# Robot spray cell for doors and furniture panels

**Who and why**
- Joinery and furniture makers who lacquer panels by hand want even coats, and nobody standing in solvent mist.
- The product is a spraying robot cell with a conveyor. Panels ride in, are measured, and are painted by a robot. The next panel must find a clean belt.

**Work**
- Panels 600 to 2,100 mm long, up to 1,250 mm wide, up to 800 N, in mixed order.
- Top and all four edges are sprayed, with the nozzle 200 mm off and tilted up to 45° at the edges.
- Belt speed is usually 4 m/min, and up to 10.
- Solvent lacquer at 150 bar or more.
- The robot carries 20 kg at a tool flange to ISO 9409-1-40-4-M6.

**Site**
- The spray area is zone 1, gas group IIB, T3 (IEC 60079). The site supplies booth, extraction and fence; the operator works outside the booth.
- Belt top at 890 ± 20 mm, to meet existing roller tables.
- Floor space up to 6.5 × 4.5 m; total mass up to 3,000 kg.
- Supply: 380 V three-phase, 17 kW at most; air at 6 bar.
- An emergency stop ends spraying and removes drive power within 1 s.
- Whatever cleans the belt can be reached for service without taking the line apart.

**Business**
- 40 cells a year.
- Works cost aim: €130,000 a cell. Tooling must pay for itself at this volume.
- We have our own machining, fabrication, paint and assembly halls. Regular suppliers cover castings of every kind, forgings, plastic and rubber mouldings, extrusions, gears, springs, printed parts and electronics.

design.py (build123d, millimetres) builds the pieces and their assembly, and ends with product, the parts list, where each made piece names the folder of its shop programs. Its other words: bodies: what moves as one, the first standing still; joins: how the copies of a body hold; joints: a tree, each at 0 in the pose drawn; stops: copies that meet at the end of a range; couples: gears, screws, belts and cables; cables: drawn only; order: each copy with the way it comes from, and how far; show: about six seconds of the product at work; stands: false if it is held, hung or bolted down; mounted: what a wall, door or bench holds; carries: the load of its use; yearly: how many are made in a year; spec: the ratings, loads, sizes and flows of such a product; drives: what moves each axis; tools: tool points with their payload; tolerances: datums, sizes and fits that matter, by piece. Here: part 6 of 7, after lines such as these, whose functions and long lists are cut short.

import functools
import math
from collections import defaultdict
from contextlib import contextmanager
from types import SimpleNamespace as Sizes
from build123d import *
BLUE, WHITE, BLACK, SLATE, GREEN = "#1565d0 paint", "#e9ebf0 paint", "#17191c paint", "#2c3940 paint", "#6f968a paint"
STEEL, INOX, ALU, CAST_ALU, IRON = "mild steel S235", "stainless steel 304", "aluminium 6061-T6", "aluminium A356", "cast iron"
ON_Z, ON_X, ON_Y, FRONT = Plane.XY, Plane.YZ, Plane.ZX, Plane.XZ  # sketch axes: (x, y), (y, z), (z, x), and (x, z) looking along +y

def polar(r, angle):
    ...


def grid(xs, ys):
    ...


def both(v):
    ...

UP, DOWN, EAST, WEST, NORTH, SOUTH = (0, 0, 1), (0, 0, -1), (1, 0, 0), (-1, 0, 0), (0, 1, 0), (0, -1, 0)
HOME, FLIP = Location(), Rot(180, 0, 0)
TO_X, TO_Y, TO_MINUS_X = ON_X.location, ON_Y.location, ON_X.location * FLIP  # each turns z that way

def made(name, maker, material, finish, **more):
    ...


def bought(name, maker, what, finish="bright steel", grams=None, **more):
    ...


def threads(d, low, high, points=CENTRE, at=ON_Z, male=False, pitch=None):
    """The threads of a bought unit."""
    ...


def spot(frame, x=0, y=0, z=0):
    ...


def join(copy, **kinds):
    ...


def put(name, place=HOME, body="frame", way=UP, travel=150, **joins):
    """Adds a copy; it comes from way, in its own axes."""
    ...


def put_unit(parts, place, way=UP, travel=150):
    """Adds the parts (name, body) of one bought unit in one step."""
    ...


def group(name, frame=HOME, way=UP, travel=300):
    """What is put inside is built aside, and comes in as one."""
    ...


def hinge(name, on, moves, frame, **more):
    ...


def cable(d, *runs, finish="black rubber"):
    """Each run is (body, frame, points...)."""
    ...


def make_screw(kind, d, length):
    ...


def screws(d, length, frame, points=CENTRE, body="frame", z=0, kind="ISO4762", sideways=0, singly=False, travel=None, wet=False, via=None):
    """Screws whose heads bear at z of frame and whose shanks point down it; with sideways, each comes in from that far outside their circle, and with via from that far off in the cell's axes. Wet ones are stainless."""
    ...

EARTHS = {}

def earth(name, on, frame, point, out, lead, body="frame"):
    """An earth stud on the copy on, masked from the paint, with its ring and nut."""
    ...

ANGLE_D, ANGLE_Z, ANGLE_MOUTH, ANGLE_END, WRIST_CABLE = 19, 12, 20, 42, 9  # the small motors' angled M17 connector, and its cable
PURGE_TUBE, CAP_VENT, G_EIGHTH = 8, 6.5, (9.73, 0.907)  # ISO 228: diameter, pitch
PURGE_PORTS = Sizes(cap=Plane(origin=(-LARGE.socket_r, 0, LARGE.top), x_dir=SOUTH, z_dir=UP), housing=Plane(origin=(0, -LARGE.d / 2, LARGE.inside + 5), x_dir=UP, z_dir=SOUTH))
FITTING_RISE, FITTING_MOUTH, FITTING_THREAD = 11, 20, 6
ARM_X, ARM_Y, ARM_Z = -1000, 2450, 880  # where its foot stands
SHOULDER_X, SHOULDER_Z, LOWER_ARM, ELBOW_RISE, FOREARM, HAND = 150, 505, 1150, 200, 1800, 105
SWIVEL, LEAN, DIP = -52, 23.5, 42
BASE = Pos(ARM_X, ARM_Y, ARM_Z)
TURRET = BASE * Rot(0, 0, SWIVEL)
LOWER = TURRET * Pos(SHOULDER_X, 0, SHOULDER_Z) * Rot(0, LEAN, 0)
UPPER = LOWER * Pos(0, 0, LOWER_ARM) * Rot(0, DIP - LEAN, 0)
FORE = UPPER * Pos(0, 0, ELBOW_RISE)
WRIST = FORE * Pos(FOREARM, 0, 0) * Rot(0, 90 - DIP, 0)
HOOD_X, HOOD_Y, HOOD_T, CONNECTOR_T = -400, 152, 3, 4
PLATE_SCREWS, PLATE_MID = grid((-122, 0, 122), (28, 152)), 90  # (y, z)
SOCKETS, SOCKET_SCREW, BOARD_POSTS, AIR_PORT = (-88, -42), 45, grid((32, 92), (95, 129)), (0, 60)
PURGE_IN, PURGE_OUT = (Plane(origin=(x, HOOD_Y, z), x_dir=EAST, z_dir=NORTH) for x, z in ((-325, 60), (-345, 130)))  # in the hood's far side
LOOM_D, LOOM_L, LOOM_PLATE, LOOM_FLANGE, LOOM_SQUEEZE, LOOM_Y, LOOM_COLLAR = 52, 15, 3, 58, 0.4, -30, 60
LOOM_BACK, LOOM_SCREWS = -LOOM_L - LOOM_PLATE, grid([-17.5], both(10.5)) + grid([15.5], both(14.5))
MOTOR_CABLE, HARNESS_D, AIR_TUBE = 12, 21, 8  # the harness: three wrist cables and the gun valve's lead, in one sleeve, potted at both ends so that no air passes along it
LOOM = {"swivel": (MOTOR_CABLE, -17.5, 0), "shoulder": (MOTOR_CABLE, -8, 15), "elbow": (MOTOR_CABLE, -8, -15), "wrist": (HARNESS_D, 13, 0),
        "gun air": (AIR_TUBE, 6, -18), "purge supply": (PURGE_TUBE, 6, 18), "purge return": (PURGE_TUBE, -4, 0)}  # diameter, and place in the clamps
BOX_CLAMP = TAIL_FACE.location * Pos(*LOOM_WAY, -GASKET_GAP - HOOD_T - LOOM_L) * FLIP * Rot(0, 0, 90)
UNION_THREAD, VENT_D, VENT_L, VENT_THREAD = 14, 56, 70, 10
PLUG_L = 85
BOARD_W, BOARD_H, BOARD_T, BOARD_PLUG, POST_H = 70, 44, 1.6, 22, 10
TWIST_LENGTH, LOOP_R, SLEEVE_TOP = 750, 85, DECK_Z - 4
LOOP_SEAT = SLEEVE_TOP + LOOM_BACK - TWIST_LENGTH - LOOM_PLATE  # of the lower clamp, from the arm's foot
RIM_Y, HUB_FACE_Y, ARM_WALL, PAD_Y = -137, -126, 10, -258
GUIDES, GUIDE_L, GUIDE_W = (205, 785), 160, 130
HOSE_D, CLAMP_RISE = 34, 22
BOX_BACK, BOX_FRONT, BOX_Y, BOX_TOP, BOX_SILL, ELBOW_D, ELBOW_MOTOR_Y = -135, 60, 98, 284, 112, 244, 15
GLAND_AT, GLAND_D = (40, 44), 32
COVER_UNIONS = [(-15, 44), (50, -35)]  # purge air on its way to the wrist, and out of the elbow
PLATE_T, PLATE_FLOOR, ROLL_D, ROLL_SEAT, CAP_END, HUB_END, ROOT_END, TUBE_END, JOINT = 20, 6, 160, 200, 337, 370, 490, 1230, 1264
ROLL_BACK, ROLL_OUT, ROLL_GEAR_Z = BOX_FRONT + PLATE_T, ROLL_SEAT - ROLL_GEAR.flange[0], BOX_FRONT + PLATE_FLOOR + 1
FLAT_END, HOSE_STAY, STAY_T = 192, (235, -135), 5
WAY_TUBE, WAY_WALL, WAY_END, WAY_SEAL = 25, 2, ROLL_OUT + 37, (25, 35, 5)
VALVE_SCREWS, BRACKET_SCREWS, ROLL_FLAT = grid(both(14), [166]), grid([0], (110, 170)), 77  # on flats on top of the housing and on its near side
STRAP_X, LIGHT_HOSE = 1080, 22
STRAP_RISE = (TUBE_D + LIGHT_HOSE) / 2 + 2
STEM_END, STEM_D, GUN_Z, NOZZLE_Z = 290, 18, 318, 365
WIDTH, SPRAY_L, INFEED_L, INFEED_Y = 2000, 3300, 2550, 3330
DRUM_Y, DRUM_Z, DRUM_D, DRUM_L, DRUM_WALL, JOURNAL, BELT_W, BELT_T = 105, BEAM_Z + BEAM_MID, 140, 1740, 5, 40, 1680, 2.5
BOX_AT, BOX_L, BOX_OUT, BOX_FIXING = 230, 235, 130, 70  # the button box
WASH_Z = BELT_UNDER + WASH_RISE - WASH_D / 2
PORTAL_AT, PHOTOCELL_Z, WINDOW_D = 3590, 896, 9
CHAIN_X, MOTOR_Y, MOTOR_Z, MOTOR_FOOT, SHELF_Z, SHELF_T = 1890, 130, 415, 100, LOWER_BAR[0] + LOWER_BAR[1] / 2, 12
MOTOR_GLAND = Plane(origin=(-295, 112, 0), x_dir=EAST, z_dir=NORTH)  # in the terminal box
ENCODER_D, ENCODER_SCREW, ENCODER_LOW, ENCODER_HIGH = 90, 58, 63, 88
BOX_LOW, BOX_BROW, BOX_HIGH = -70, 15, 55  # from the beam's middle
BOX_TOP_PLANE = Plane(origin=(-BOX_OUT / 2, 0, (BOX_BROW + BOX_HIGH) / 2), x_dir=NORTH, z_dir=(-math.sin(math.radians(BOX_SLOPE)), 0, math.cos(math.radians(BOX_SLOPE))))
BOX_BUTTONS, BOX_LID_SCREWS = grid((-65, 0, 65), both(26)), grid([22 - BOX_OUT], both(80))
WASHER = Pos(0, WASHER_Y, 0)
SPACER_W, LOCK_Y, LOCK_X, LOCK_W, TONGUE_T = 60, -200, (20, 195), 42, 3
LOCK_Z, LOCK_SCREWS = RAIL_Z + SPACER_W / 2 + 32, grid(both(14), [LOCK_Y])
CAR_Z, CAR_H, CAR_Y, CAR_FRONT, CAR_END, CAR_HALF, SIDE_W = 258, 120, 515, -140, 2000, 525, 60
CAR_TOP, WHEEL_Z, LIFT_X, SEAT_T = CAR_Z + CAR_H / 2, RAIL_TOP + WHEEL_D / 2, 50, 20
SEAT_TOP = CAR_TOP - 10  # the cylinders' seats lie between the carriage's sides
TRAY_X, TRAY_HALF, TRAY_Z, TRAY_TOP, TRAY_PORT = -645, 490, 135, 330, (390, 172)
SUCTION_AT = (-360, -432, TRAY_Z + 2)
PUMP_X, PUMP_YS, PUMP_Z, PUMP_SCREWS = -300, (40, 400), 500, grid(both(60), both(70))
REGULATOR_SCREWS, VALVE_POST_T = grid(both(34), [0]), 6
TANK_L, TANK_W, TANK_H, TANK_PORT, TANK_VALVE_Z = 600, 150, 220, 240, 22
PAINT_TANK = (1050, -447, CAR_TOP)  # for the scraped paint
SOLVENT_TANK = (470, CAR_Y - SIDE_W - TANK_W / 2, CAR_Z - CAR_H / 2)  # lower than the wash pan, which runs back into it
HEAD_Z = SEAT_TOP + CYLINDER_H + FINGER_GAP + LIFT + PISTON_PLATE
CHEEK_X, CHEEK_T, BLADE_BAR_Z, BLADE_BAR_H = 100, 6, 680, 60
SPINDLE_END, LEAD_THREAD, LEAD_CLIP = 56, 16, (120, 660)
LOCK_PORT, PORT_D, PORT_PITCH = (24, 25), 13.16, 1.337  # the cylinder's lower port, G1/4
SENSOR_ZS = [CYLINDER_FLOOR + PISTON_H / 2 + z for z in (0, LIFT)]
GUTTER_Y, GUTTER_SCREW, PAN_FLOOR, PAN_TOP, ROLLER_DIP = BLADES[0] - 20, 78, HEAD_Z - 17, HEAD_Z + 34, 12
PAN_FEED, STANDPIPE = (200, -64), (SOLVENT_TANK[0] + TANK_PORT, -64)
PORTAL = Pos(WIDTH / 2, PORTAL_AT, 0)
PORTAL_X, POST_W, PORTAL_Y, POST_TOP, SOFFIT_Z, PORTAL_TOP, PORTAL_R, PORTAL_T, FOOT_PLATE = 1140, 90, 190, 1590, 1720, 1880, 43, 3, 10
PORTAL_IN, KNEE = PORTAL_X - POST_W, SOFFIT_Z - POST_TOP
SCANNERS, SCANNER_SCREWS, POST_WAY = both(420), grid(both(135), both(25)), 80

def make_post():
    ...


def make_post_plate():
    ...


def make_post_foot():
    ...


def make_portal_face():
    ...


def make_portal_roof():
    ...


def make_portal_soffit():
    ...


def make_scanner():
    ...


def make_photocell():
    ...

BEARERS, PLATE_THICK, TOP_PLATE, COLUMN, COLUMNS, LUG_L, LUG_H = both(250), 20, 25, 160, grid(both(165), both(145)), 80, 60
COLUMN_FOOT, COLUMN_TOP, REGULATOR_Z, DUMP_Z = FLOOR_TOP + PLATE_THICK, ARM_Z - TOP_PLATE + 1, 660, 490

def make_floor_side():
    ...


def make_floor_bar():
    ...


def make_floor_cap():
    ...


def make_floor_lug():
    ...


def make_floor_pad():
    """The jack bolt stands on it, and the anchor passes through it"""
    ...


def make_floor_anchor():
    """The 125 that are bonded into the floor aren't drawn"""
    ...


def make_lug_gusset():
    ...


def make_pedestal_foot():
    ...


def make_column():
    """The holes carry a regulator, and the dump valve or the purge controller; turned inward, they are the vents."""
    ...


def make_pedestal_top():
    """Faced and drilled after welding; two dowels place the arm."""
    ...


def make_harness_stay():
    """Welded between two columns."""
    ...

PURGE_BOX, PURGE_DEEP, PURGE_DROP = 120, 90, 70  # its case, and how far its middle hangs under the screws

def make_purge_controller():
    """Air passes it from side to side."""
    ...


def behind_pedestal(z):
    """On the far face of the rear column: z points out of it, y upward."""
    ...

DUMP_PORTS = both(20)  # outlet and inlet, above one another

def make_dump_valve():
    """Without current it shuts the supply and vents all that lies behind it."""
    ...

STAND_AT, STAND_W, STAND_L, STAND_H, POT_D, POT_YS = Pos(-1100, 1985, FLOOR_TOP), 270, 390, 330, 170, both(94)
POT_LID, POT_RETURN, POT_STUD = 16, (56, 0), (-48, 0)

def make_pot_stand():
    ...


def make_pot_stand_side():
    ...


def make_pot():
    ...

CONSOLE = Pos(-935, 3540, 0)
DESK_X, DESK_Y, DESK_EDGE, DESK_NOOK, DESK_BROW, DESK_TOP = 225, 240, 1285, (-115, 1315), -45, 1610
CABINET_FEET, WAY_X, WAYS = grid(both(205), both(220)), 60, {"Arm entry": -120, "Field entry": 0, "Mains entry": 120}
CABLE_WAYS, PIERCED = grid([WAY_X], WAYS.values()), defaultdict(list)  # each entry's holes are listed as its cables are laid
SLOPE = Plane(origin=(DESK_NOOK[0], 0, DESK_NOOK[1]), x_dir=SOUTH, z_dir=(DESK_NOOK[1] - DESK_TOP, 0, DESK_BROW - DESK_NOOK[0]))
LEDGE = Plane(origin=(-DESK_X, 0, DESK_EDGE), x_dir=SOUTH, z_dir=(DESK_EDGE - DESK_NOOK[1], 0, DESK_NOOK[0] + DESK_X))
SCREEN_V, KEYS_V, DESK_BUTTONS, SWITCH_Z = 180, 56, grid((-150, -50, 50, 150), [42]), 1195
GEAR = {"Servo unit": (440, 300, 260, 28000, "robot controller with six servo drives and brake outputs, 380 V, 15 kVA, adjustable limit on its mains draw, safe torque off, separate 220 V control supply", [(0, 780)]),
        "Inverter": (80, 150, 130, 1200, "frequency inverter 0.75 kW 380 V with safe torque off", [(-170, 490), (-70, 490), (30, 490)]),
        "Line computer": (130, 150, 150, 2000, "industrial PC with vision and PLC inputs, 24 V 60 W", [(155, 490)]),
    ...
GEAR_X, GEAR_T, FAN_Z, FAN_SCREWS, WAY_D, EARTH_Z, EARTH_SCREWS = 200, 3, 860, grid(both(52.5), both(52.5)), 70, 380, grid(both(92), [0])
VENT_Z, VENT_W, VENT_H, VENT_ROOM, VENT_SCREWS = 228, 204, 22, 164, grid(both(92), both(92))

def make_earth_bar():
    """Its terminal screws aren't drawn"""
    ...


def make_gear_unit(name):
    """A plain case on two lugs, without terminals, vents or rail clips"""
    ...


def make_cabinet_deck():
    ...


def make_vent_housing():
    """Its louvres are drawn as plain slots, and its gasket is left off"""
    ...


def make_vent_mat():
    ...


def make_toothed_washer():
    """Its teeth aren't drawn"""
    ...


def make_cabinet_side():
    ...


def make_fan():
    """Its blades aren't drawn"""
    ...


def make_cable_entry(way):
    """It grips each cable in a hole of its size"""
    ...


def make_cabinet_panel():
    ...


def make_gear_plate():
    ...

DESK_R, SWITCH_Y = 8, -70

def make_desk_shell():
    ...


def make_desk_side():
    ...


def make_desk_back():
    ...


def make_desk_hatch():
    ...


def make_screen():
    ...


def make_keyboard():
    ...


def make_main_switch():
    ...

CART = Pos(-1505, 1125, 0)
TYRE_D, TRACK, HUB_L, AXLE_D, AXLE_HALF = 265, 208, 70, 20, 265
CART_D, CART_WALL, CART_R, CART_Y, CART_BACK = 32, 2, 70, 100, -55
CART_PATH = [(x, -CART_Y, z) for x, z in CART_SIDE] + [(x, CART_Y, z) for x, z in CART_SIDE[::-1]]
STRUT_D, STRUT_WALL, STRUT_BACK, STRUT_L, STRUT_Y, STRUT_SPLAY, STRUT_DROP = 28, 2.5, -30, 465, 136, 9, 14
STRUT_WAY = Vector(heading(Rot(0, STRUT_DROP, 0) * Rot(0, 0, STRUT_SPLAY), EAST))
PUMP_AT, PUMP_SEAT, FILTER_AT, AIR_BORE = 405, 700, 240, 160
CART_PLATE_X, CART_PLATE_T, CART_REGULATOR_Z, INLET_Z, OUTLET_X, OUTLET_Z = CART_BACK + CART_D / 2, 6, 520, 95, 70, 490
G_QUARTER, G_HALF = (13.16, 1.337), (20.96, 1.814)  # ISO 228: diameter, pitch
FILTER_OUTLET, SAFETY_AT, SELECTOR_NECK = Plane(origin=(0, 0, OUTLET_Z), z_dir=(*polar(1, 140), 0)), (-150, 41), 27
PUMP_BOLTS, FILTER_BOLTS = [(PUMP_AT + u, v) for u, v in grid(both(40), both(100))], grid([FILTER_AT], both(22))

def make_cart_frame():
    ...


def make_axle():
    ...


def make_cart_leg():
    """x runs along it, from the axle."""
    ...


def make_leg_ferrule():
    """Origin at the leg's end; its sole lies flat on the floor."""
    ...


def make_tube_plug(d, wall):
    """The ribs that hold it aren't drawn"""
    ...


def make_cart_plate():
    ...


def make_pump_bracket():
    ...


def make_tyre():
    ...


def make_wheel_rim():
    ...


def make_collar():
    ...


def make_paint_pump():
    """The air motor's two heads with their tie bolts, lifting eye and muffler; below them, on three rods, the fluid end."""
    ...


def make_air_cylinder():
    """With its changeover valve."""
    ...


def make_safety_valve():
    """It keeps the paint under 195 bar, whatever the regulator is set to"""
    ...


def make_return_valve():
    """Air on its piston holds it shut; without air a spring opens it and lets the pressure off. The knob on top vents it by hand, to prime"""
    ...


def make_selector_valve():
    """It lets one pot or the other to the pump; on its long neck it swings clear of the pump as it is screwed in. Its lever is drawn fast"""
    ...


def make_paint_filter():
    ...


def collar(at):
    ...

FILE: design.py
def pump_cart():
    axle_at = CART * Pos(0, 0, TYRE_D / 2)
    with group("cart", way=WEST):
        frame = put("Cart frame", CART)  # MIG-welded
        axle = put("Axle", axle_at, way=NORTH, travel=400, weld=frame)
        legs = [axle_at * Pos(0, s * STRUT_Y) * Rot(0, STRUT_DROP, 0) * Rot(90 - 90 * s, 0, 0) * Rot(0, 0, STRUT_SPLAY) for s in both(1)]
        tubes = []
        for leg, s in zip(legs, both(1)):
            tubes.append(put("Cart leg", leg, way=(math.sin(math.radians(STRUT_SPLAY)), math.cos(math.radians(STRUT_SPLAY)), 0), travel=160, weld=axle))
        plate, _ = [put(name, CART, way=EAST, travel=40, weld=frame) for name in ("Cart plate", "Pump bracket")]
        earth("cart", plate, CART, (CART_PLATE_X, 40, 450), WEST, DOWN)
        at = CART * Pos(CART_PLATE_X + CART_PLATE_T, 0, CART_REGULATOR_Z) * TO_X  # the pump's own regulator sets the paint's pressure
        put("Air regulator", at, travel=30)
        screws(6, 10, at, REGULATOR_SCREWS, z=4)
        for leg, tube, s, name in zip(legs, tubes, both(1), ("near cart wheel", "far cart wheel")):
            put("Leg plug", leg * Pos(STRUT_BACK, 0, 0) * TO_MINUS_X, travel=20, press=tube)
            end, bend = CART_PATH[::-s][:2]
            put("Frame plug", CART * Plane(origin=end, z_dir=Vector(end) - Vector(bend)).location, travel=20, press=frame)
            yaw = math.degrees(math.atan2(s * STRUT_WAY.Y, STRUT_WAY.X))
            put("Leg ferrule", Pos(spot(leg, STRUT_L)) * Rot(0, 0, yaw), way=(math.hypot(STRUT_WAY.X, STRUT_WAY.Y), 0, STRUT_WAY.Z), travel=50, press=tube)
            at = axle_at * Pos(0, s * TRACK) * Rot(-90 * s, 0, 0)
            collar(at * Pos(0, 0, -HUB_L / 2 - 14.3) * Rot(0, 0, 180))
            put_unit([("Wheel rim", name), ("Tyre", name)], at, travel=120)
            collar(at * Pos(0, 0, HUB_L / 2 + 0.3) * Rot(0, 0, 180))
            hinge(name, "frame", name, at)
        put("Paint filter", CART * Pos(FILTER_AT, 0), way=EAST, travel=400)
        screws(10, 25, CART, FILTER_BOLTS, z=PUMP_SEAT, kind="ISO4017")
        heads, barrel = put_unit([(name, "frame") for name in ("Paint pump", "Air cylinder")], CART * Pos(PUMP_AT, 0), EAST, 300)
        join(barrel, press=heads)
        screws(10, 25, CART * FLIP, PUMP_BOLTS, z=10 - PUMP_SEAT)
        put("Return valve", CART * Pos(PUMP_AT + OUTLET_X, 0, OUTLET_Z) * TO_X, travel=30)
        put("Selector valve", CART * Pos(PUMP_AT, 0, INLET_Z) * FLIP, travel=22)
        put("Safety valve", CART * Pos(PUMP_AT, 0) * Pos(*SAFETY_AT, 840), travel=30)


for name, maker, finish in (
        ("Post", make_post, WHITE), ("Post plate", make_post_plate, WHITE), ("Post foot", make_post_foot, WHITE), ("Portal face", make_portal_face, WHITE), ("Portal roof", make_portal_roof, WHITE),
        ("Portal soffit", make_portal_soffit, WHITE), ("Floor side", make_floor_side, WHITE), ("Floor bar", make_floor_bar, WHITE), ("Floor cap", make_floor_cap, WHITE), ("Floor lug", make_floor_lug, WHITE),
        ("Floor pad", make_floor_pad, BLACK), ("Lug gusset", make_lug_gusset, WHITE), ("Pedestal foot", make_pedestal_foot, WHITE), ("Column", make_column, WHITE), ("Pedestal top", make_pedestal_top, WHITE), ("Harness stay", make_harness_stay, WHITE), ("Pot stand", make_pot_stand, WHITE),
        ("Pot stand side", make_pot_stand_side, WHITE), ("Cabinet deck", make_cabinet_deck, WHITE), ("Cabinet side", make_cabinet_side, WHITE), ("Cabinet panel", make_cabinet_panel, WHITE),
        ("Gear plate", make_gear_plate, WHITE), ("Desk shell", make_desk_shell, WHITE), ("Desk side", make_desk_side, WHITE), ("Desk back", make_desk_back, WHITE), ("Desk hatch", make_desk_hatch, WHITE),
        ("Cart frame", make_cart_frame, GREEN), ("Axle", make_axle, GREEN), ("Cart leg", make_cart_leg, "#b4bcc4 paint"), ("Cart plate", make_cart_plate, GREEN), ("Pump bracket", make_pump_bracket, "#b4bcc4 paint")):
    made(name, maker, STEEL, finish)
for name, (_, _, _, grams, what, _) in GEAR.items():
    bought(name, functools.partial(make_gear_unit, name), what, "grey plastic", grams)
CART_WHEEL, PAINT_PUMP = "pneumatic wheel 265 x 66, plain bore 20", "air-driven plunger paint pump, 30 to 1, 180 bar at 6 bar of air, G1/2 suction, two G1/4 outlets"
VENT = f"louvred cabinet filter {VENT_W} x {VENT_W} with G4 mat, IP54"
bought("Scanner", make_scanner, "laser profile scanner, field 1000 wide, 24 V 10 W, Ethernet, in a flameproof case with a potted lead, Ex db op is IIB T4", "black aluminium", 2600)
bought("Photocell", make_photocell, "through-beam photocell M18 x 1, 24 V, with a potted lead, Ex mb op is IIB T4", "nickel", 50, threads=threads(18, 0, -45, male=True, pitch=1))
bought("Pot", make_pot, "paint pot 5 l with lid and earth stud", "stainless steel", material=INOX, threads=threads(6, POT_LID + 2, POT_LID + 10, [POT_STUD], male=True))
bought("Floor anchor", make_floor_anchor, "bonded anchor stud M16 x 250, class 8.8", "zinc steel", material="steel", threads=threads(16, 0, 125, male=True))
bought("Dump valve", make_dump_valve, "monitored twin safety exhaust valve G1/2 with soft start, 24 V 4 W, Ex mb IIB T4, vents when off", "dark grey aluminium", 900)
bought("Purge controller", make_purge_controller, "purge controller for Ex pxb, itself Ex eb mb [ia] IIB T4, 220 V 8 W, with timer, proportional air valve, relief at 0.4 bar and four interlock contacts of 5 A",
       "grey aluminium", 2200)
bought("Screen", make_screen, "touch panel 12 inch, 24 V 15 W", "#6d7f96 plastic", 1700)
bought("Keyboard", make_keyboard, "sealed panel keyboard, USB 5 V", "#56606e plastic", 450)
bought("Main switch", make_main_switch, "three-pole load switch 40 A 380 V", "dark grey plastic", 300)
bought("Leg ferrule", make_leg_ferrule, "angled rubber ferrule for tube 28", "black rubber", material="rubber NBR")
bought("Leg plug", lambda: make_tube_plug(STRUT_D, STRUT_WALL), "tube plug 28", "black plastic", material="LDPE")
bought("Frame plug", lambda: make_tube_plug(CART_D, CART_WALL), "tube plug 32", "black plastic", material="LDPE")
bought("Fan", make_fan, "axial fan 120 x 120 x 25, 24 V 4 W, 135 m3/h", "black plastic", 170, material="PBT-GF30")
bought("Vent housing", make_vent_housing, VENT, "#d5d8dc plastic", material="ABS V0")
bought("Vent mat", make_vent_mat, VENT, "white felt", 12, material="felt")
bought("Toothed washer", make_toothed_washer, "toothed lock washer DIN 6798 A 6.4", "zinc steel", material="spring steel")

bought("Fan screw", lambda: make_screw("ISO7380", 5, 10), "self-tapping fan screw 5 x 10", "zinc steel", material="steel", threads=threads(5, 0, -10, male=True, pitch=-1.6))
bought("Earth bar", make_earth_bar, "earth terminal bar, ten ways of 16 mm2", "brass", material="brass")
for (name, way), count in zip(WAYS.items(), (6, 9, 9)):
    bought(name, functools.partial(make_cable_entry, way), f"split cable entry with strain relief for {count} cables, for a hole of {WAY_D}", "black rubber", material="rubber EPDM")
bought("Return valve", make_return_valve, "high-pressure valve G1/4, 500 bar, opened by a spring and held shut against 200 bar by 4 bar of air, with a latching hand vent", "stainless steel", 800, material=INOX, threads=threads(G_QUARTER[0], 0, -13, male=True, pitch=G_QUARTER[1]))
bought("Selector valve", make_selector_valve, "three-way ball valve G1/2 with a long neck", "stainless steel", 650, material=INOX, threads=threads(G_HALF[0], 0, -21, male=True, pitch=G_HALF[1]))
bought("Safety valve", make_safety_valve, "safety valve G1/4, set and sealed at 6.5 bar", "brass", material="brass", threads=threads(G_QUARTER[0], 0, -10, male=True, pitch=G_QUARTER[1]))
bought("Tyre", make_tyre, CART_WHEEL, "#3a3d42 rubber", 900, material="rubber")
bought("Wheel rim", make_wheel_rim, CART_WHEEL, "white paint", 900, material="steel")
bought("Collar", make_collar, "shaft collar DIN 705 A 20", "blackened steel", material="steel", threads=threads(6, 16, 10, [(0, 7)], ON_X))
bought("Paint pump", make_paint_pump, PAINT_PUMP, "stainless steel", 21000, material=INOX, threads=threads(10, PUMP_SEAT, PUMP_SEAT + 22, [(x - PUMP_AT, y) for x, y in PUMP_BOLTS])
       + threads(G_QUARTER[0], OUTLET_X, OUTLET_X - 16, [(0, OUTLET_Z)], ON_X, pitch=G_QUARTER[1]) + threads(G_HALF[0], INLET_Z, INLET_Z + 24, pitch=G_HALF[1]))
bought("Air cylinder", make_air_cylinder, PAINT_PUMP, "dark grey aluminium", 5000, material="aluminium", threads=threads(G_QUARTER[0], 840, 826, [SAFETY_AT], pitch=G_QUARTER[1]))
bought("Paint filter", make_paint_filter, "high-pressure paint filter and surge vessel, 60 mesh, 250 bar, with drain valve", GREEN, 6000, material=INOX, threads=threads(10, PUMP_SEAT - 10, PUMP_SEAT - 32, grid([0], both(22))))


# ================================================================ cables and hoses
ORANGE, GREY, AIR, PAINT_HOSE, EARTH = "orange rubber", "grey rubber", "#2f7fd8 rubber", "#222b38 rubber", "green and yellow plastic"


def pair(d, apart, *runs):
    """Two leads side by side; apart is the step from the middle to each."""
    for s, finish in zip(both(1), ("red rubber", "black rubber")):
        cable(d, *[(body, frame * Pos(*(s * c for c in apart)), *points) for body, frame, *points in runs], finish=finish)


def plugged(body, plug, reach=30):
    return body, plug, (0, 0, reach), (0, 0, 0)


def rise(name):
    """From the connector box down round the loop, and up the swivel's axis. Cables and tubes are robot types in PUR, rated for a twist of 360 degrees a metre each way.
    They lie untwisted with the swivel in the middle of its range, and have 5 of slack between the clamps, which isn't drawn"""
    _, u, v = LOOM[name]
    foot = LOOP_SEAT + LOOM_BACK - 25
    down = [(x - 3 * LOOP_R, share * LOOM_Y + v, PLATE_MID - LOOP_R + z) for angle, share in ((85, 1), (70, 1), (50, 0.95), (25, 0.8), (0, 0.6)) for x, z in [polar(LOOP_R - u, angle)]]
    loop = [(x - LOOP_R, v, foot + z) for angle in range(180, 361, 20) for x, z in [polar(LOOP_R + u, angle)]]
    return [("frame", BASE * BOX_CLAMP, *[(u, -v, z) for z in (3 * LOOM_PLATE, 0, LOOM_BACK)]),
            ("frame", BASE, *down, (-2 * LOOP_R - u, 0.35 * LOOM_Y + v, -50), (-2 * LOOP_R - u, v, -220), (-2 * LOOP_R - u, v, foot + 50), *loop, (u, v, LOOP_SEAT + LOOM_BACK), (u, v, LOOP_SEAT + LOOM_PLATE)),
            ("turret", TURRET, (u, v, SLEEVE_TOP + LOOM_BACK), (u, v, SLEEVE_TOP + LOOM_PLATE))]


def up_arm(x):
    """Past the shoulder and under the guides, in the lane x."""
    return [("turret", TURRET, (x - 40, -170, 335), (x - 95, -255, 430), (x - 20, -290, 520)),
            ("lower arm", LOWER, (x - 60, -285, 30), (x, -274, GUIDES[0] - 90), (x, -274, GUIDES[0] + 90), (x, -270, 500), (x, -274, GUIDES[1] - 90), (x, -274, GUIDES[1] + 90))]


def arm_harness(plugs):
    """From the base's sockets, up through the swivel"""
    def socket(y, name, z):
        _, u, v = LOOM[name]
        return "frame", BASE, *[(x, y + share * (LOOM_Y + v - y), z + share * (PLATE_MID - u - z)) for x, share in ((HOOD_X + 19, 0), (-335, 0.6), (-305, 0.95))]
    cable(MOTOR_CABLE, socket(SOCKETS[0], "swivel", 116), *rise("swivel"), ("turret", TURRET, (-18, 4, 292), (-28, 40, 332), (-70, 125, 385), (-150, 100, 520), (-178, 30, 560)), plugged("turret", plugs.swivel), finish=GREY)
    cable(MOTOR_CABLE, socket(SOCKETS[0], "shoulder", 100), *rise("shoulder"), ("turret", TURRET, (-7, 20, 292), (4, 65, 330), (20, 180, 370), (70, 280, 460), (125, 315, 535)), plugged("turret", plugs.shoulder, 25), finish=GREY)
    cable(MOTOR_CABLE, socket(SOCKETS[0], "elbow", 80), *rise("elbow"), ("turret", TURRET, (-9, -20, 292), (-30, -70, 328)), *up_arm(-20), ("lower arm", LOWER, (-70, -265, 950), (-150, -190, 1000), (-175, -60, 1040)),
          ("elbow", UPPER, (-180, 130, -25), (-170, 315, 5), (-90, 390, 30), (-10, 345, 44)), plugged("elbow", plugs.elbow), finish=GREY)  # its loop pays out as the elbow folds back
    gland = (GLAND_AT[0], -GLAND_AT[1])
    split = (BOX_BACK + 8, *gland)
    cable(HARNESS_D, socket(SOCKETS[1], "wrist", 77), *rise("wrist"), ("turret", TURRET, (12, -4, 292), (6, -26, 324), (-10, -80, 342)), *up_arm(0), ("lower arm", LOWER, (-45, -268, 960), (-125, -215, 1015), (-165, -105, 1075)),
          ("elbow", FORE, (-170, 10, -255), (-205, 95, -215), (-232, 148, -160), (-238, 138, -92), (-226, 88, -58), (-200, 52, -46), (BOX_BACK - 30, *gland), split))
    cable(WRIST_CABLE, ("elbow", FORE, split, (-110, 42, -48), (-90, 46, -56), (-71, 49, -57), (-55, 50, -47), (-48, 50, -33)), ("elbow", plugs.roll, (0, 0, 0)), finish=ORANGE)
    inside = lambda y, z, lift=2.5: [("elbow", FORE, split, (-104, 31, y - 36), (-65, y + 2, -14), (10, y - 1, lift), (BOX_FRONT, y, lift)),
                                     ("forearm", FORE, (ROLL_OUT, y, lift), (WAY_END + 10, y, lift), (ROOT_END, y, lift), (TUBE_END, y, lift), (1400, y - 6, z))]
    cable(WRIST_CABLE, *inside(-5, 0), ("forearm", FORE, (1440, -15, 0), (1456, -24, 0), (1472, -39, 0), (1483, -45, 0)), ("forearm", plugs.twist, (0, 0, 0)), finish=ORANGE)
    cable(WRIST_CABLE, *inside(5, 14), ("forearm", FORE, (1439, -11, 15), (1459, -22, 16), (1478, -39, 20), (1501, -53, 21), (1530, -51, 19), (1544, -39, 18), (1552, -19, 18), (1554, -5, 17), (1562, 28, 7), (1574, 40, 2), (1588, 45, 0)),
          ("forearm", plugs.bend, (0, 0, 0)), finish=ORANGE)
    cable(AIR_TUBE, ("frame", BASE, (HOOD_X + 5, *AIR_PORT), (-372, -10, 56), (-335, -50, 60), (-305, -50, 82)), *rise("gun air"), ("turret", TURRET, (7, -23, 287), (10, -70, 314)), *up_arm(16),
          ("lower arm", LOWER, (-20, -272, 970), (-45, -265, 1065), (48, -242, 1115)),  # tied to the paint hoses' wrap, it crosses the hub's face near the elbow's axis
          ("elbow", FORE, (108, -232, -185), (152, -175, -135), (185, -105, 0), (215, -55, 95), (205, -5, ROLL_FLAT + 50), (176, 0, ROLL_FLAT + 50)))
    cable(4, ("elbow", FORE, (-200, 52, -46), (-180, 105, -15), (-120, 118, 20), (0, 116, 64), (30, 74, 118), (38, 25, ROLL_FLAT + 72), (50, 0, ROLL_FLAT + 75)))  # the gun valve's lead
    pair(1.5, (1, 0, 0), ("frame", plugs.board, (-22, -8, 9), (-22, -14, 26), (-18, -40, 26), (-12, -48, 8)))  # battery to board
    for x, v, y, z in ((-BOARD_PLUG, 6, SOCKETS[1], 22), (BOARD_PLUG, 6, SOCKETS[0], 8), (BOARD_PLUG, -8, SOCKETS[1], -8)):  # the controller's 5 V; back-up to axes 1 to 3; back-up to axes 4 to 6
        cable(3, ("frame", plugs.board, (x, v, 9), (x - 8, v, 28), (-60, v + z / 2 - 12, 42)), ("frame", BASE, (-345, y + 30, PLATE_MID + z), (-358, y + 3, PLATE_MID + z), (HOOD_X + 19, y, PLATE_MID + z)), finish="red rubber")


def purge_tubes(plugs):
    """One line through all the arm's rooms, so that flow and pressure at its end prove each of them"""
    swivel, shoulder, elbow = plugs.motors
    fitting = lambda body, at, port: (body, at * port.location, (FITTING_MOUTH + 20, 0, FITTING_RISE), (FITTING_MOUTH, 0, FITTING_RISE))
    leaving = lambda run: (*run[:2], *run[:1:-1])
    (y0, z0), (y1, z1) = [(u, -v) for u, v in COVER_UNIONS]
    outside, inside, low = BOX_BACK - 19, BOX_BACK + UNION_THREAD - 3, -5.5
    cable(PURGE_TUBE, ("frame", BASE * PURGE_IN.location, (0, 0, -UNION_THREAD), (0, 0, -50)), ("frame", BASE, (-325, 25, 78), (-309, -5, 84)), *rise("purge supply"),
          ("turret", TURRET, (8, 18, 295), (20, -5, 340), (20, -80, 350)), *up_arm(25), ("lower arm", LOWER, (-30, -284, 965), (-128, -228, 1030), (-176, -110, 1088)),
          ("elbow", FORE, (-184, 4, -246), (-220, 90, -212), (-249, 146, -160), (-255, 134, -90), (-244, 70, -54), (-215, y0 + 20, z0), (outside - 20, y0, z0), (outside, y0, z0)))
    cable(PURGE_TUBE, ("elbow", FORE, (inside, y0, z0), (inside + 20, y0, z0), (-50, -6, -24), (10, 0, low - 1), (BOX_FRONT, 0, low)),
          ("forearm", FORE, (ROLL_OUT, 0, low), (WAY_END + 10, 0, low), (ROOT_END, 0, low), (TUBE_END, 0, low - 2), (1400, -2, -14), (1450, -16, -16), (1490, -46, -21), (1535, -47, -22), (1565, -15, -24),
           (1572, 20, -24), (1605, 47, -22), (1665, 47, -18)))  # it blows out behind the last motor
    cable(PURGE_TUBE, ("elbow", FORE, (outside, y1, z1), (outside - 25, y1 + 4, z1), (-205, 90, 20), (-170, 165, -40)), ("elbow", UPPER, (-115, 170, 50), (-95, 125, 4)), fitting("elbow", elbow, PURGE_PORTS.housing))
    cable(PURGE_TUBE, leaving(fitting("turret", shoulder, PURGE_PORTS.cap)), ("turret", TURRET, (65, 222, 450), (-5, 170, 375), (-32, 80, 308), (-38, 0, 298), (-46, -70, 305)), *up_arm(-31),
          ("lower arm", LOWER, (-81, -265, 944), (-160, -192, 992), (-186, -60, 1034)), ("elbow", UPPER, (-191, 130, -32), (-182, 315, -5), (-130, 372, -25), (-80, 335, -40), (-72, 270, -45)), fitting("elbow", elbow, PURGE_PORTS.cap))
    cable(PURGE_TUBE, leaving(fitting("turret", shoulder, PURGE_PORTS.housing)), ("turret", TURRET, (48, 130, 505), (-15, 160, 502), (-80, 105, 497)), fitting("turret", swivel, PURGE_PORTS.cap))
    cable(PURGE_TUBE, *rise("purge return"), ("turret", TURRET, (-5, 1, 320), (-25, 25, 375), (-80, 78, 395), (-125, 92, 372)), fitting("turret", swivel, PURGE_PORTS.housing))  # it blows into the connector box


def purge_supply():
    """Air and leads of the purge controller, behind the pedestal"""
    regulator, controller, side = behind_pedestal(REGULATOR_Z), behind_pedestal(DUMP_Z) * Pos(0, -PURGE_DROP), PURGE_BOX / 2
    cable(PURGE_TUBE, ("frame", HOME, WORKS_AIR, (-1375, 2950, 6), (-1335, 2810, 60), (-1300, 2740, 400)), ("frame", regulator, (110, -40, 35), (60, 0, 30), (25, 0, 30)), finish=AIR)
    cable(PURGE_TUBE, ("frame", regulator, (-25, 0, 30), (-60, 0, 30), (-115, -70, 30)), ("frame", controller, (-side - 60, 45, 30), (-side - 25, 0, 30), (-side, 0, 30)), finish=AIR)
    cable(PURGE_TUBE, ("frame", controller, (side, 0, 30), (side + 30, 3, 30), (side + 85, 90, 15)), ("frame", BASE * PURGE_IN.location, (0, 60, 80), (0, 5, 45), (0, 0, 16)))
    cable(5, ("frame", controller, (side, 30, 60), (side + 25, 30, 60), (side + 100, 130, 35)), ("frame", BASE * PURGE_OUT.location, (0, 60, VENT_L + 45), (0, 5, VENT_L + 22), (0, 0, VENT_L)))  # the vent's sensors
    split = (WAY_X + 18, -100, 165)  # its supply, the servo unit's control supply, and the contactor's coils
    for d, end, *via in ((8, terminal("Control breaker", u=-10), (84, -170, 188)), (8, terminal("Servo unit", u=-200), (-50, -170, 330), (25, -125, 215)), (6, terminal("Contactor", u=-35), (66, -75, 178))):
        cable(d, ("frame", CONSOLE, end, (end[0] - 28, end[1], end[2] - 26), *via, split), finish=GREY)
    cable(11, ("frame", CONSOLE, split, *entry(11, -120, 8, -90)), ("frame", HOME, (-845, 3250, 7), (-950, 2950, 7), (-1120, 2830, 40)), ("frame", controller, (0, -180, 65), (0, -90, 45), (0, -50, 45)))


def air_port(y, z):
    """Beside the regulator and the dump valve on the pedestal."""
    return ARM_X + COLUMNS[0][0] - COLUMN / 2 - 30, ARM_Y + COLUMNS[0][1] + y, z


SAFE_AIR = air_port(-25, DUMP_Z + DUMP_PORTS[0]), air_port(-70, DUMP_Z + DUMP_PORTS[0])  # all air but the purge's is taken from here
WORKS_AIR = (-1420, 3300, 6)
SPARE_AT, SPARE_R = (-1385, 1545), 150


def paint_hoses():
    """Paint, atomising air and trigger air, wrapped together. The wrap ends free; the paint hose's spare length lies behind the cart, and pays out as the arm swings round."""
    x, y, tool = -30, PAD_Y - 34 - CLAMP_RISE, WRIST * TO_X
    stay = (HOSE_STAY[0], -ROLL_FLAT - STAY_T - CLAMP_RISE, HOSE_STAY[1] + 30)
    start = (-1575, 1290, 590)
    cable(HOSE_D - 4, ("frame", HOME, start, (-1635, 1420, 640), (-1700, 1780, 810), (-1700, 1960, 935), (-1610, 2100, 1050)), ("turret", HOME, (-1470, 2200, 1200), (-1320, 2215, 1285)),
          ("lower arm", LOWER, (-50, -335, -20), (x, y, GUIDES[0] - 40), (x, y, GUIDES[0] + 40), (-20, -322, 480), (x, y, GUIDES[1] - 40), (x, y, GUIDES[1] + 40), (-85, -305, 965), (-45, -285, 1065), (50, -262, 1115)),
          ("elbow", FORE, (118, -240, -200), (162, -180, -152), (stay[0] - 25, *stay[1:]), (stay[0] + 25, *stay[1:])), finish=PAINT_HOSE)
    cable(LIGHT_HOSE, ("elbow", FORE, (stay[0] + 25, *stay[1:]), (380, -112, -45)),
          ("forearm", FORE, (520, -95, 20), (770, -42, 62), (STRAP_X - 60, 0, STRAP_RISE), (STRAP_X - 10, 0, STRAP_RISE), (STRAP_X + 10, 0, STRAP_RISE), (STRAP_X + 30, 0, STRAP_RISE), (1215, -60, 66), (1290, -105, -10), (1360, -112, -100), (1460, -120, -225),
           (1575, -120, -330), (1695, -120, -350), (1790, -110, -275)), ("flange", tool, (-100, -94, 171)), finish=PAINT_HOSE)
    cable(9, ("flange", tool, (-100, -94, 171), (-50, -85, 190), (-8, -81, 240), (0, -81, STEM_END - 6)), finish=PAINT_HOSE)
    cable(7, ("flange", tool, (-100, -94, 171), (-60, -55, 185), (-22, -22, 240), (-15, -17, STEM_END)))
    cable(7, ("flange", tool, (-100, -94, 171), (-50, -70, 180), (8, -35, 235), (15, -17, STEM_END)), finish=AIR)
    cable(7, ("elbow", FORE, (160, -28, ROLL_FLAT + 5), (162, -75, 72), (168, -112, 5), (175, -135, -85), (200, -130, -115)))  # atomising air from the regulator
    cable(7, ("elbow", FORE, (146, -20, ROLL_FLAT + 56), (147, -45, ROLL_FLAT + 54), (148, -85, 100), (150, -115, 10), (160, -135, -90), (190, -135, -120)))  # trigger air from the valve
    spare = [(*(c + u for c, u in zip(SPARE_AT, polar(SPARE_R, angle))), 7 + max(angle - 180, 0) / 26) for angle in range(0, 631, 45)]
    cable(12, ("frame", CART, (FILTER_AT, 0, 190), (FILTER_AT, 12, 115), (FILTER_AT + 5, 70, 50), (FILTER_AT + 15, 190, 22)), ("frame", HOME, *spare),
          ("frame", CART, (195, 235, 110), (120, 185, 260), (35, 150, 410), (-40, 150, 525)), ("frame", HOME, start), finish=PAINT_HOSE)
    cable(12, ("frame", CART * Pos(PUMP_AT, 0) * FILTER_OUTLET.location, (0, 0, 50)), ("frame", CART, (PUMP_AT - 80, 46, OUTLET_Z), (FILTER_AT + 32, 17, OUTLET_Z)), finish="stainless steel")  # pump to filter
    cable(22, ("frame", CART, (PUMP_AT + OUTLET_X + 62, 0, OUTLET_Z), (645, 0, 463), (750, -20, 355), (755, -45, 205), (675, -75, 90), (560, -65, 26), (445, -52, 12), (340, -30, 12), (290, 70, 12), (315, 200, 12), (450, 350, 16)),
          ("frame", STAND_AT, (120, -345, 100), (120, -270, STAND_H + 20), (95, -195, STAND_H + 125)), ("frame", STAND_AT * Pos(0, POT_YS[0], STAND_H) * Pos(*POT_RETURN), (4, -20, 105), (0, 0, 45), (0, 0, 0), (0, 0, -120)), finish=PAINT_HOSE)  # the return, to the paint pot
    for y, x in zip(POT_YS, both(10)):  # suction from the pots: one of paint, one of solvent
        cable(14, ("frame", STAND_AT, (0, y, 110), (0, y, STAND_H - 10), (0, y, STAND_H + 45), (8, y - 15, STAND_H + 90), (45, y - 80, STAND_H + 115), (90, -260, STAND_H + 20), (90, -330, 100)), ("frame", CART, (PUMP_AT + 30, 260, 62), (PUMP_AT + x, 110, 50), (PUMP_AT + x, 50, INLET_Z - SELECTOR_NECK - 22)), finish=GREY)
    port = lambda y: (CART_PLATE_X + CART_PLATE_T + 30, y, CART_REGULATOR_Z)
    cable(12, ("frame", HOME, WORKS_AIR, (-1400, 2680, 6), (-1390, 2560, 30), (-1365, 2480, 160), (-1320, 2420, 560), air_port(75, REGULATOR_Z), air_port(25, REGULATOR_Z)), finish=AIR)  # works air, 6 bar
    inlet = DUMP_Z + DUMP_PORTS[1]
    cable(12, ("frame", HOME, air_port(-25, REGULATOR_Z), air_port(-60, REGULATOR_Z - 3), air_port(-125, (REGULATOR_Z + inlet) / 2), air_port(-60, inlet + 3), air_port(-25, inlet)), finish=AIR)
    cable(12, ("frame", HOME, *SAFE_AIR, (-1295, 2080, 520), (-1335, 1860, 650), (-1400, 1450, 620)), ("frame", CART, (10, 150, 535), port(70), port(25)), finish=AIR)
    cable(6, ("frame", CART, (10, 150, 535), (90, 158, 545), (240, 150, 550), (400, 130, 548)),
          ("frame", CART * Pos(PUMP_AT + OUTLET_X, 0, OUTLET_Z) * TO_X, (95, 48, 5), (64, 43, 31), (44, 43, 31)), finish=AIR)  # its branch holds the return valve shut
    cable(12, ("frame", CART, port(-25), port(-70), (35, -130, 580), (110, -130, 720), (140, -50, 790), (180, 30, 798), (PUMP_AT - 175, 41, 795)), finish=GREY)  # to the pump's air motor
    cable(16, ("frame", HOME, *SAFE_AIR, (-1277, 2060, 450), (-1287, 1900, 360), (-1340, 1800, 175), (-1490, 1880, 145), (-1625, 1960, 165), (-1625, 2100, 225), (-1510, 2270, 290), (-1510, 2300, 415),
                     (-1575, 2300, 540), (-1640, 2310, 710), (-1625, 2380, 870)), ("frame", BASE, (HOOD_X - 110, *AIR_PORT), (HOOD_X - CONNECTOR_T - 16, *AIR_PORT)), finish=PAINT_HOSE)  # the arm's air, with its spare length


def terminal(name, k=0, u=0):
    """Under a unit in the cabinet."""
    _, h, d, _, _, places = GEAR[name]
    return GEAR_X - d + 25, u - places[k][0], places[k][1] - h / 2


def entry(d, way, lane, toward=0):
    """Down through a cable entry in the cabinet's floor, and round to the ground; its lanes lie three by three."""
    u, v = 18 * (lane % 3 - 1), 16 * (lane // 3 - 1)
    PIERCED[way].append((u, v, d))
    return [(WAY_X + u + x, way + v + y, z) for run, z in ((0, 120), (0, 90), (0, 65), (2, 51), (16, 26), (55, d / 2 + 1)) for x, y in [polar(run, toward)]]


def ground(lane, y):
    return "frame", HOME, (-520 + 14 * lane, 3250, 7), (-380 + 14 * lane, 2880, 7), (230 + 14 * lane, 2640, 7), (260 + 14 * lane, y, 7)


def to_washer(lane):
    """With slack for the carriage's travel."""
    return ground(lane, 1500), ("frame", WASHER, (320, 250, 30), (330, 60, 150)), ("washer", WASHER, (220, 20, 300))


def earth_leads():
    """From the earth bar to each frame, panel and hatch"""
    bar = lambda k: [(x, 16 * k - 72, z) for x, z in ((GEAR_X - 12, EARTH_Z), (120, EARTH_Z), (40, EARTH_Z - 8))]
    cable(5, ("frame", CONSOLE, *bar(9), (-50, 90, 345), (-110, 100, 300)), finish=EARTH)  # the mains lead's core
    for k, s in enumerate(both(1)):
        cable(4, ("frame", CONSOLE, *bar(k), (0, 0, 240)), ("frame", CONSOLE * Rot(0, 0, 90 + 90 * s), (60, -60, 145), (180, -30, 128)), EARTHS[f"panel {s}"], finish=EARTH)
        cable(4, ("frame", CONSOLE, *bar(k + 2), (-100, s * 100, 440), (-95, s * 110, 920), (20, s * 115, 982), (60, s * 120, 1030), (90, s * 200, 1140)), EARTHS[f"hatch {s}"], finish=EARTH)
    routes = {"pedestal": (0, [("frame", HOME, (-600, 3480, 3), (-540, 3220, 10), (-570, 3125, 60))]), "spray head frame": (2, [ground(5, 700), ("frame", HOME, (310, 400, 4), (300, 100, 40))]),
              "washer": (5, [*to_washer(6), ("washer", WASHER, (90, 40, 280), (0, 85, 260))]), "portal": (6, [("frame", HOME, (-400, 3850, 3), (-220, 3935, 4), (-150, 3920, 14))]),
              "infeed head frame": (8, [("frame", HOME, (-400, 3920, 3), (200, 3900, 3), (300, 3600, 4), (300, 3420, 50))])}
    for k, (name, (lane, runs)) in enumerate(routes.items(), 4):
        cable(4, ("frame", CONSOLE, *bar(k), (5, 110, 220), *entry(4, 120, lane)), *runs, EARTHS[name], finish=EARTH)
    leaving = lambda name: (*EARTHS[name][:2], *EARTHS[name][:1:-1])
    cable(4, leaving("washer to head"), ("washer", WASHER, (-10, 350, 300), (-8, 400, 440)), ("washer head", WASHER, (20, 400, 580), (50, 380, HEAD_Z + 22), (75, 280, HEAD_Z + 24)), EARTHS["washer head"], finish=EARTH)
    cable(4, leaving("pedestal to cart"), ("frame", HOME, (-1505, 1885, 45), (-1525, 1860, 8), (-1560, 1700, 3), (-1690, 1400, 3), (-1690, 1200, 40), (-1610, 1165, 250)), EARTHS["cart"], finish=EARTH)  # the pump's static earth
    for s in both(1):  # and that of the pots
        cable(4, leaving(f"stand {s}"), ("frame", STAND_AT, (-120, s * 140, STAND_H + 14), (-95, s * 195, STAND_H + 22), (-55, s * 192, STAND_H + 25)), EARTHS[f"pot {s}"], finish=EARTH)


def inside_console():
    """The cabinet's wiring"""
    def link(d, a, b):
        out, down = max(20, 3 * d), max(28, 3.5 * d)
        cable(d, ("frame", CONSOLE, a, (a[0] - out, a[1], a[2] - down), (-10, (a[1] + b[1]) / 2, min(a[2], b[2]) - down - 2), (b[0] - out, b[1], b[2] - down), b), finish=GREY)

    def up_to(d, a, way, *points):
        cable(d, ("frame", CONSOLE, a, (a[0] - 30, a[1], a[2] - 35), (-100, way, a[2] + 60), (-95, way, 920), (20, way, 982), (60, way, 1030), *points), finish=GREY)
    switch = (70 - DESK_X, SWITCH_Y, SWITCH_Z)
    cable(16, ("frame", CONSOLE, (WAY_X, 700, 9), *entry(16, 120, 4, 90)[::-1], (10, 115, 210), (-110, 100, 300), (-110, 20, 920), (30, 0, 985), (50, 0, 1060), (-80, -60, SWITCH_Z), switch))  # the mains lead
    up_to(12, terminal("Breaker", u=20), 110, (-60, -50, SWITCH_Z + 10), switch)
    link(12, terminal("Breaker"), terminal("Contactor", u=-30))
    link(12, terminal("Breaker", u=-20), terminal("Control breaker", u=10))
    link(8, terminal("Control breaker"), terminal("Power supply", u=-20))
    link(12, terminal("Contactor"), terminal("Servo unit", u=-180))
    link(4, terminal("Contactor", u=-15), terminal("Servo unit", u=-150))  # safe torque off
    for k in range(3):
        link(12, terminal("Contactor", u=10 + 12 * k), terminal("Motor breaker", k, 10))
        link(8, terminal("Motor breaker", k, -10), terminal("Inverter", k, 20))
        link(4, terminal("Contactor", u=-8), terminal("Inverter", k, 32))  # safe torque off
        link(5, terminal("Line computer", u=28 + 3 * k), terminal("Inverter", k, 2))  # run, speed and fault, by field bus
    link(5, terminal("Power supply"), terminal("Line computer", u=40))
    link(5, terminal("Power supply", u=-35), terminal("Contactor", u=-40))  # 24 V for the safety relay and the coils
    link(5, terminal("Line computer", u=10), terminal("Contactor", u=-22))  # reset, the lock's release, the relay's report, and its 24 V for the washer's valves
    link(5, terminal("Line computer", u=20), terminal("Servo unit", u=-120))
    for s in both(1):
        pair(1.5, (0, 1, 0), ("frame", CONSOLE, terminal("Power supply", u=20), (60, 135, 180), (-90, 100 * s, 220), (-110, 230 * s, 420), (-100, 255 * s, 740), (-60, 255 * s, FAN_Z - 40)))
    behind = lambda plane, u, v, w: tuple(plane.from_local_coords((u, v, w)))
    for target in (behind(SLOPE, 0, SCREEN_V, -45), behind(LEDGE, 0, KEYS_V, 0)):
        up_to(5, terminal("Line computer"), -110, (target[0] + 40, target[1], target[2] - 70), target)
    for k, (u, v) in enumerate(DESK_BUTTONS):
        up_to(4, terminal("Contactor" if k == 3 else "Line computer", u=-45 + 5 * k), 125, behind(SLOPE, u, v - 20, -100), behind(SLOPE, u, v, -38))

def field_cables():
    def out(d, source, way, lane, *runs):
        """Down through the cabinet's floor and along the ground."""
        cable(d, ("frame", CONSOLE, source, (source[0] - 40, source[1], source[2] - 45), (10, way, 175), *entry(d, way, lane)), *runs)
    for k, y in enumerate(SOCKETS):  # the arm's two cables, their spare length hung in a loop
        x = -1470 - 22 * k
        cable(18, ("frame", CONSOLE, terminal("Servo unit", u=100 + 40 * k), (-70, 90 + 20 * k, 540), (-50, -60, 290), *entry(18, -120, 3 + 2 * k, -90), (10 + 24 * k, -330, 11)),
              ("frame", HOME, (x + 150, 2900, 11), (x + 20, 2560, 14), (x, 2480, 150), (x + 10, 2500, 600), (x, 2470, 850), (x - 10, 2380, 820), (x - 15, 2350, 680), (x - 45, 2400, 660), (x - 70, ARM_Y + y, 850)),
              ("frame", BASE, (HOOD_X - 135, y, PLATE_MID - 25), (HOOD_X - CONNECTOR_T - PLUG_L, y, PLATE_MID)), finish="#8d9398 rubber")
    coil = air_port(0, DUMP_Z)
    cable(6, ("frame", CONSOLE, terminal("Contactor", u=-50), (105, -50, 182), (65, -110, 160), *entry(6, -120, 1, -90)),
          ("frame", HOME, (-1000, 3180, 4), (-1300, 2760, 4), (-1350, 2480, 30), (-1400, 2350, 300), (coil[0] - 105, coil[1], DUMP_Z - 30), (coil[0] - 60, *coil[1:])))  # the dump valve's lead
    box, into = tuple(Vector(CHAIN_X, MOTOR_Y, MOTOR_Z) + MOTOR_GLAND.origin), ((85, 40), (36, 2), (16, 0), (0, 0))
    out(9, terminal("Inverter", 0, -15), 0, 0, ground(4, 700), ("frame", HOME, (330, 480, 7), (420, 372, 50), (600, 372, 110), (1400, 372, 110), (box[0], 350, 220), *[(box[0], box[1] + y, box[2] - z) for y, z in into]))
    out(9, terminal("Inverter", 1, -15), 120, 1, ("frame", HOME, (-400, 3900, 7), (600, 3900, 7), (1500, 3720, 20), (box[0], INFEED_Y + 335, 200), *[(box[0], INFEED_Y + box[1] + y, box[2] - z) for y, z in into]))
    encoder = lambda y: ((112, y + 330, 60), (112, y + 200, 500), (119, y + DRUM_Y, 720), (119, y + DRUM_Y, DRUM_Z - ENCODER_D / 2))
    out(6, terminal("Line computer", u=-55), 0, 2, ground(0, 600), ("frame", HOME, *encoder(0)))
    out(6, terminal("Line computer", u=-50), 120, 3, ("frame", HOME, (-400, 3880, 7), (60, 3860, 7), *encoder(INFEED_Y)))
    split = (10, 0, 175)  # the button box's cable: the stop's cores go to the safety relay, those of the push buttons to the computer
    for end in (terminal("Contactor", u=45), terminal("Line computer", u=48)):
        cable(6, ("frame", CONSOLE, end, (end[0] - 25, end[1], end[2] - 28), (10, end[1] / 3, (end[2] + split[2]) / 2), split), finish=GREY)
    cable(9, ("frame", CONSOLE, split, *entry(9, 0, 4)), ground(1, 600), ("frame", HOME, (140, 345, 60), (50, 340, 240), (-10, 335, 300), (-40, 290, 450), (-45, BOX_AT, 620), (-45, BOX_AT, 700), (-45, BOX_AT, DRUM_Z + BOX_LOW + 30)))
    for u, v in BOX_BUTTONS:
        pair(1.8, (0, 1.5, 0), ("frame", Pos(0, BOX_AT, DRUM_Z), (-45, 0, BOX_LOW + 30), tuple(BOX_TOP_PLANE.from_local_coords((u, v, -60))), tuple(BOX_TOP_PLANE.from_local_coords((u, v, -38)))))
    post = lambda y: ("frame", PORTAL, (-PORTAL_X - 120, y, 12), (-PORTAL_X - 40, y, 70), (-PORTAL_X, y, POST_WAY), (36 - PORTAL_X, y, 110), (45 - PORTAL_X, y, 180), (45 - PORTAL_X, y, 280))
    head = lambda y: ((40 - PORTAL_X, y, POST_TOP), (60 - PORTAL_X, y, SOFFIT_Z + 40), (250 - PORTAL_X, y, SOFFIT_Z + 118), (380 - PORTAL_X, y, SOFFIT_Z + 125))
    for k, x in enumerate(SCANNERS):
        out(6, terminal("Line computer", u=-10 - 8 * k), 0, 5 + k, post(8 * k - 9), ("frame", PORTAL, *head(40 * k - 20), (x - 120, 0, SOFFIT_Z + 125), (x - 20, 0, SOFFIT_Z + 122), (x, 0, SOFFIT_Z + 90)))
    cell = PORTAL_IN + PORTAL_T + 45
    out(4, terminal("Line computer", u=-30), 0, 7, post(5), ("frame", PORTAL, (25 - PORTAL_X, 20, PHOTOCELL_Z - 80), (20 - PORTAL_X, 5, PHOTOCELL_Z - 10), (-cell, 0, PHOTOCELL_Z)))
    out(4, terminal("Line computer", u=-35), 0, 8, post(10), ("frame", PORTAL, *head(70), *[(-x, y, z) for x, y, z in head(70)[::-1]], (PORTAL_X - 20, 20, PHOTOCELL_Z + 80), (PORTAL_X - 18, 5, PHOTOCELL_Z + 10), (cell, 0, PHOTOCELL_Z)))
    clip = (CHEEK_X - 6.5, LEAD_CLIP[0], LEAD_CLIP[1] + 14)
    out(9, terminal("Inverter", 2, -15), 0, 3, *to_washer(2), ("washer", WASHER, (130, 200, 400)),
        ("washer head", WASHER, (40, 400, 560), (50, 395, 650), (72, 300, clip[2]), *[(clip[0], clip[1] + y, clip[2]) for y in (30, 0, -12)], (83, 82, WASH_Z), (46, 55, WASH_Z), (37, 30, WASH_Z), (46, 9, WASH_Z), (64, 1, WASH_Z), (80, 0, WASH_Z), (CHEEK_X + CHEEK_T, 0, WASH_Z)))
    out(7, terminal("Contactor", u=52), -120, 7, ground(7, 900), ("frame", WASHER, (345, LOCK_Y + 30, 40), (300, LOCK_Y, 150), (LOCK_X[1] + 40, LOCK_Y, LOCK_Z - 12), (LOCK_X[1], LOCK_Y, LOCK_Z - 12)))  # the carriage's lock
    cable(6, ("frame", CONSOLE, terminal("Contactor", u=36), (70, 40, 180), *entry(6, 120, 7, 90), (WAY_X + 30, 700, 4)))  # to the airflow switch of the site's extraction
    cable(6, ("frame", CONSOLE, terminal("Contactor", u=28), (90, 10, 178), (48, -85, 160), *entry(6, -120, 6, 180), (-60, -40, 4), (WAY_X - 30, 700, 4)))  # two channels, to the gate switch of the site's fence
    for x, z in grid((LIFT_X, WIDTH - LIFT_X), SENSOR_ZS):  # head down and head up, to the valves' terminal
        across = [(120, -330, 380), (250, -315, 378), (x - 200, -315, 378)] * (x > LIFT_X)
        cable(3, ("washer", WASHER, (-54, -550, 560), (5, -500, 490), (30, -420, 400), *across, (x + 40, -250, 380), (x + 42.5, -110, SEAT_TOP + z), (x + 42.5, -51, SEAT_TOP + z)))
    out(6, terminal("Line computer", u=55), 0, 1, *to_washer(3), ("washer", WASHER, (150, -300, 350), (30, -470, 420), (-10, -545, 540), (-54, -550, 570)))


def washer_hoses():
    at = lambda *points: ("washer", WASHER, *points)
    inlet = lambda y: ((PUMP_X - 70, y, PUMP_Z + 26), (PUMP_X - 130, y, PUMP_Z + 26))
    cable(24, at(*inlet(PUMP_YS[1]), (-590, 350, 420), (-630, 310, 260), (-560, 310, 175), (-400, 360, 165), (-220, *TRAY_PORT), (CAR_FRONT - 27, *TRAY_PORT)), finish=PAINT_HOSE)
    x, y, z = SUCTION_AT
    cable(24, at(*inlet(PUMP_YS[0]), (-590, -5, 510), (-710, -80, 410), (-745, -180, 290), (-690, -300, 205), (-565, -392, 166), (x - 110, y, z + 17), (x - 60, y, z + 16)), finish=PAINT_HOSE)
    outlet = lambda y: ((PUMP_X + 45, y, PUMP_Z + 240), (PUMP_X + 70, y, PUMP_Z + 239))
    x, y, z = SOLVENT_TANK
    cable(14, at((CAR_FRONT + 6, *TRAY_PORT), (-40, *TRAY_PORT), (15, y + 5, 190), (60, y, z + TANK_VALVE_Z - 2), (x - TANK_L / 2 - 70, y, z + TANK_VALVE_Z)), finish=GREY)  # the solvent's suction
    cable(14, at(*outlet(PUMP_YS[1]), (-175, 395, 712), (-135, 392, 635), (-60, 395, 565), (120, 390, 520), (190, 320, 480)),
          ("washer head", WASHER, (PAN_FEED[0], 120, 494), (PAN_FEED[0], -10, 492), (PAN_FEED[0], PAN_FEED[1] + 14, 508), (*PAN_FEED, PAN_FLOOR - 40), (*PAN_FEED, PAN_FLOOR - 25)), finish=GREY)  # to the pan
    x += TANK_PORT
    cable(19, ("washer head", WASHER, (*STANDPIPE, PAN_FLOOR - 32), (x, STANDPIPE[1] + 16, PAN_FLOOR - 72), (x, 30, PAN_FLOOR - 98)), at((x, y - 130, 496), (x, y - 62, 497), (x, y - 16, 476), (x, y, z + TANK_H + 16), (x, y, z + TANK_H + 2), (x, y, z + TANK_H - 60)), finish=GREY)  # the overflow
    x, y, z = PAINT_TANK[0] - TANK_PORT, PAINT_TANK[1], PAINT_TANK[2] + TANK_H
    cable(14, at(*outlet(PUMP_YS[0]), (-175, 10, 738), (-150, -70, 736), (-150, -260, 720), (-140, -395, 675), (-70, -465, 635), (60, -480, 625), (x - 160, -480, 625),
                 (x - 70, -475, 635), (x, y, z + 60), (x, y, z + 10), (x, y, z - 60)), finish=GREY)  # the scraped paint, from the tray to its tank
    valves = (-80, -582, 570)
    cable(8, ("frame", HOME, *SAFE_AIR, (-1290, 2160, 380), (-1300, 2060, 60), (-1250, 1900, 8), (-700, 1680, 6), (-230, 1300, 6), (-178, 700, 6), (-178, 545, 18)),
          at((-178, -508, 90), (-178, -510, 220), (-178, -520, 360), (-160, -550, 432), (-105, -550, 440)), finish=AIR)
    cable(8, at((-55, -550, 440), (-15, -560, 470), (-30, -600, 545), valves), finish=AIR)
    for y in PUMP_YS:
        cable(8, at((-106, -550, 570), (-170, -530, 620), (-190, -330, 690), (-180, y - 130, 700), (-200, y - 10, 640), (PUMP_X + 50, y, PUMP_Z + 130)), finish=AIR)
    for x in (LIFT_X, WIDTH - LIFT_X):
        feed = [(-54, -550, 580), (0, -500, 500), (20, -420, 410)] + [(120, -320, 372), (250, -305, 368), (x - 200, -305, 368)] * (x > LIFT_X) + [(x - 15, -260, 370)]
        u, z = x + LOCK_PORT[0], SEAT_TOP + LOCK_PORT[1]
        cable(6, at(*feed, (u, -170, z + 70), (u, -120, z + 75), (u, -99, z + 50), (u, -99, z + 26)), finish=AIR)  # up, through the check valve
        cable(6, at(*feed, (x, -130, SEAT_TOP + 140), (x, -81, SEAT_TOP + 140)), finish=AIR)  # down
        cable(4, at(feed[-1], (u - 10, -200, z + 12), (u, -150, z), (u, -125, z)), finish=AIR)  # its branch opens the check valve


# ================================================================ the work: the gun sweeps the belt, then is tipped to spray an edge
def aim(x, y, z):
    """The joints that hold the gun plumb, its nozzle at x, y, z."""
    r, h = math.hypot(x - ARM_X, y - ARM_Y) - SHOULDER_X, z + NOZZLE_Z - ARM_Z - SHOULDER_Z
    fore, span = math.hypot(FOREARM, ELBOW_RISE), math.hypot(r, h)
    lean = 90 - math.degrees(math.atan2(h, r) + math.acos((LOWER_ARM ** 2 + span ** 2 - fore ** 2) / (2 * LOWER_ARM * span)))
    out, up = polar(LOWER_ARM, 90 - lean)
    dip = math.degrees(math.atan2(up - h, r - out) + math.atan2(ELBOW_RISE, FOREARM))
    swivel = math.degrees(math.atan2(y - ARM_Y, x - ARM_X)) - SWIVEL
    return {name: round(angle, 1) for name, angle in dict(swivel=swivel, shoulder=lean - LEAN, elbow=dip - lean - DIP + LEAN, bend=DIP - dip, twist=swivel).items()}
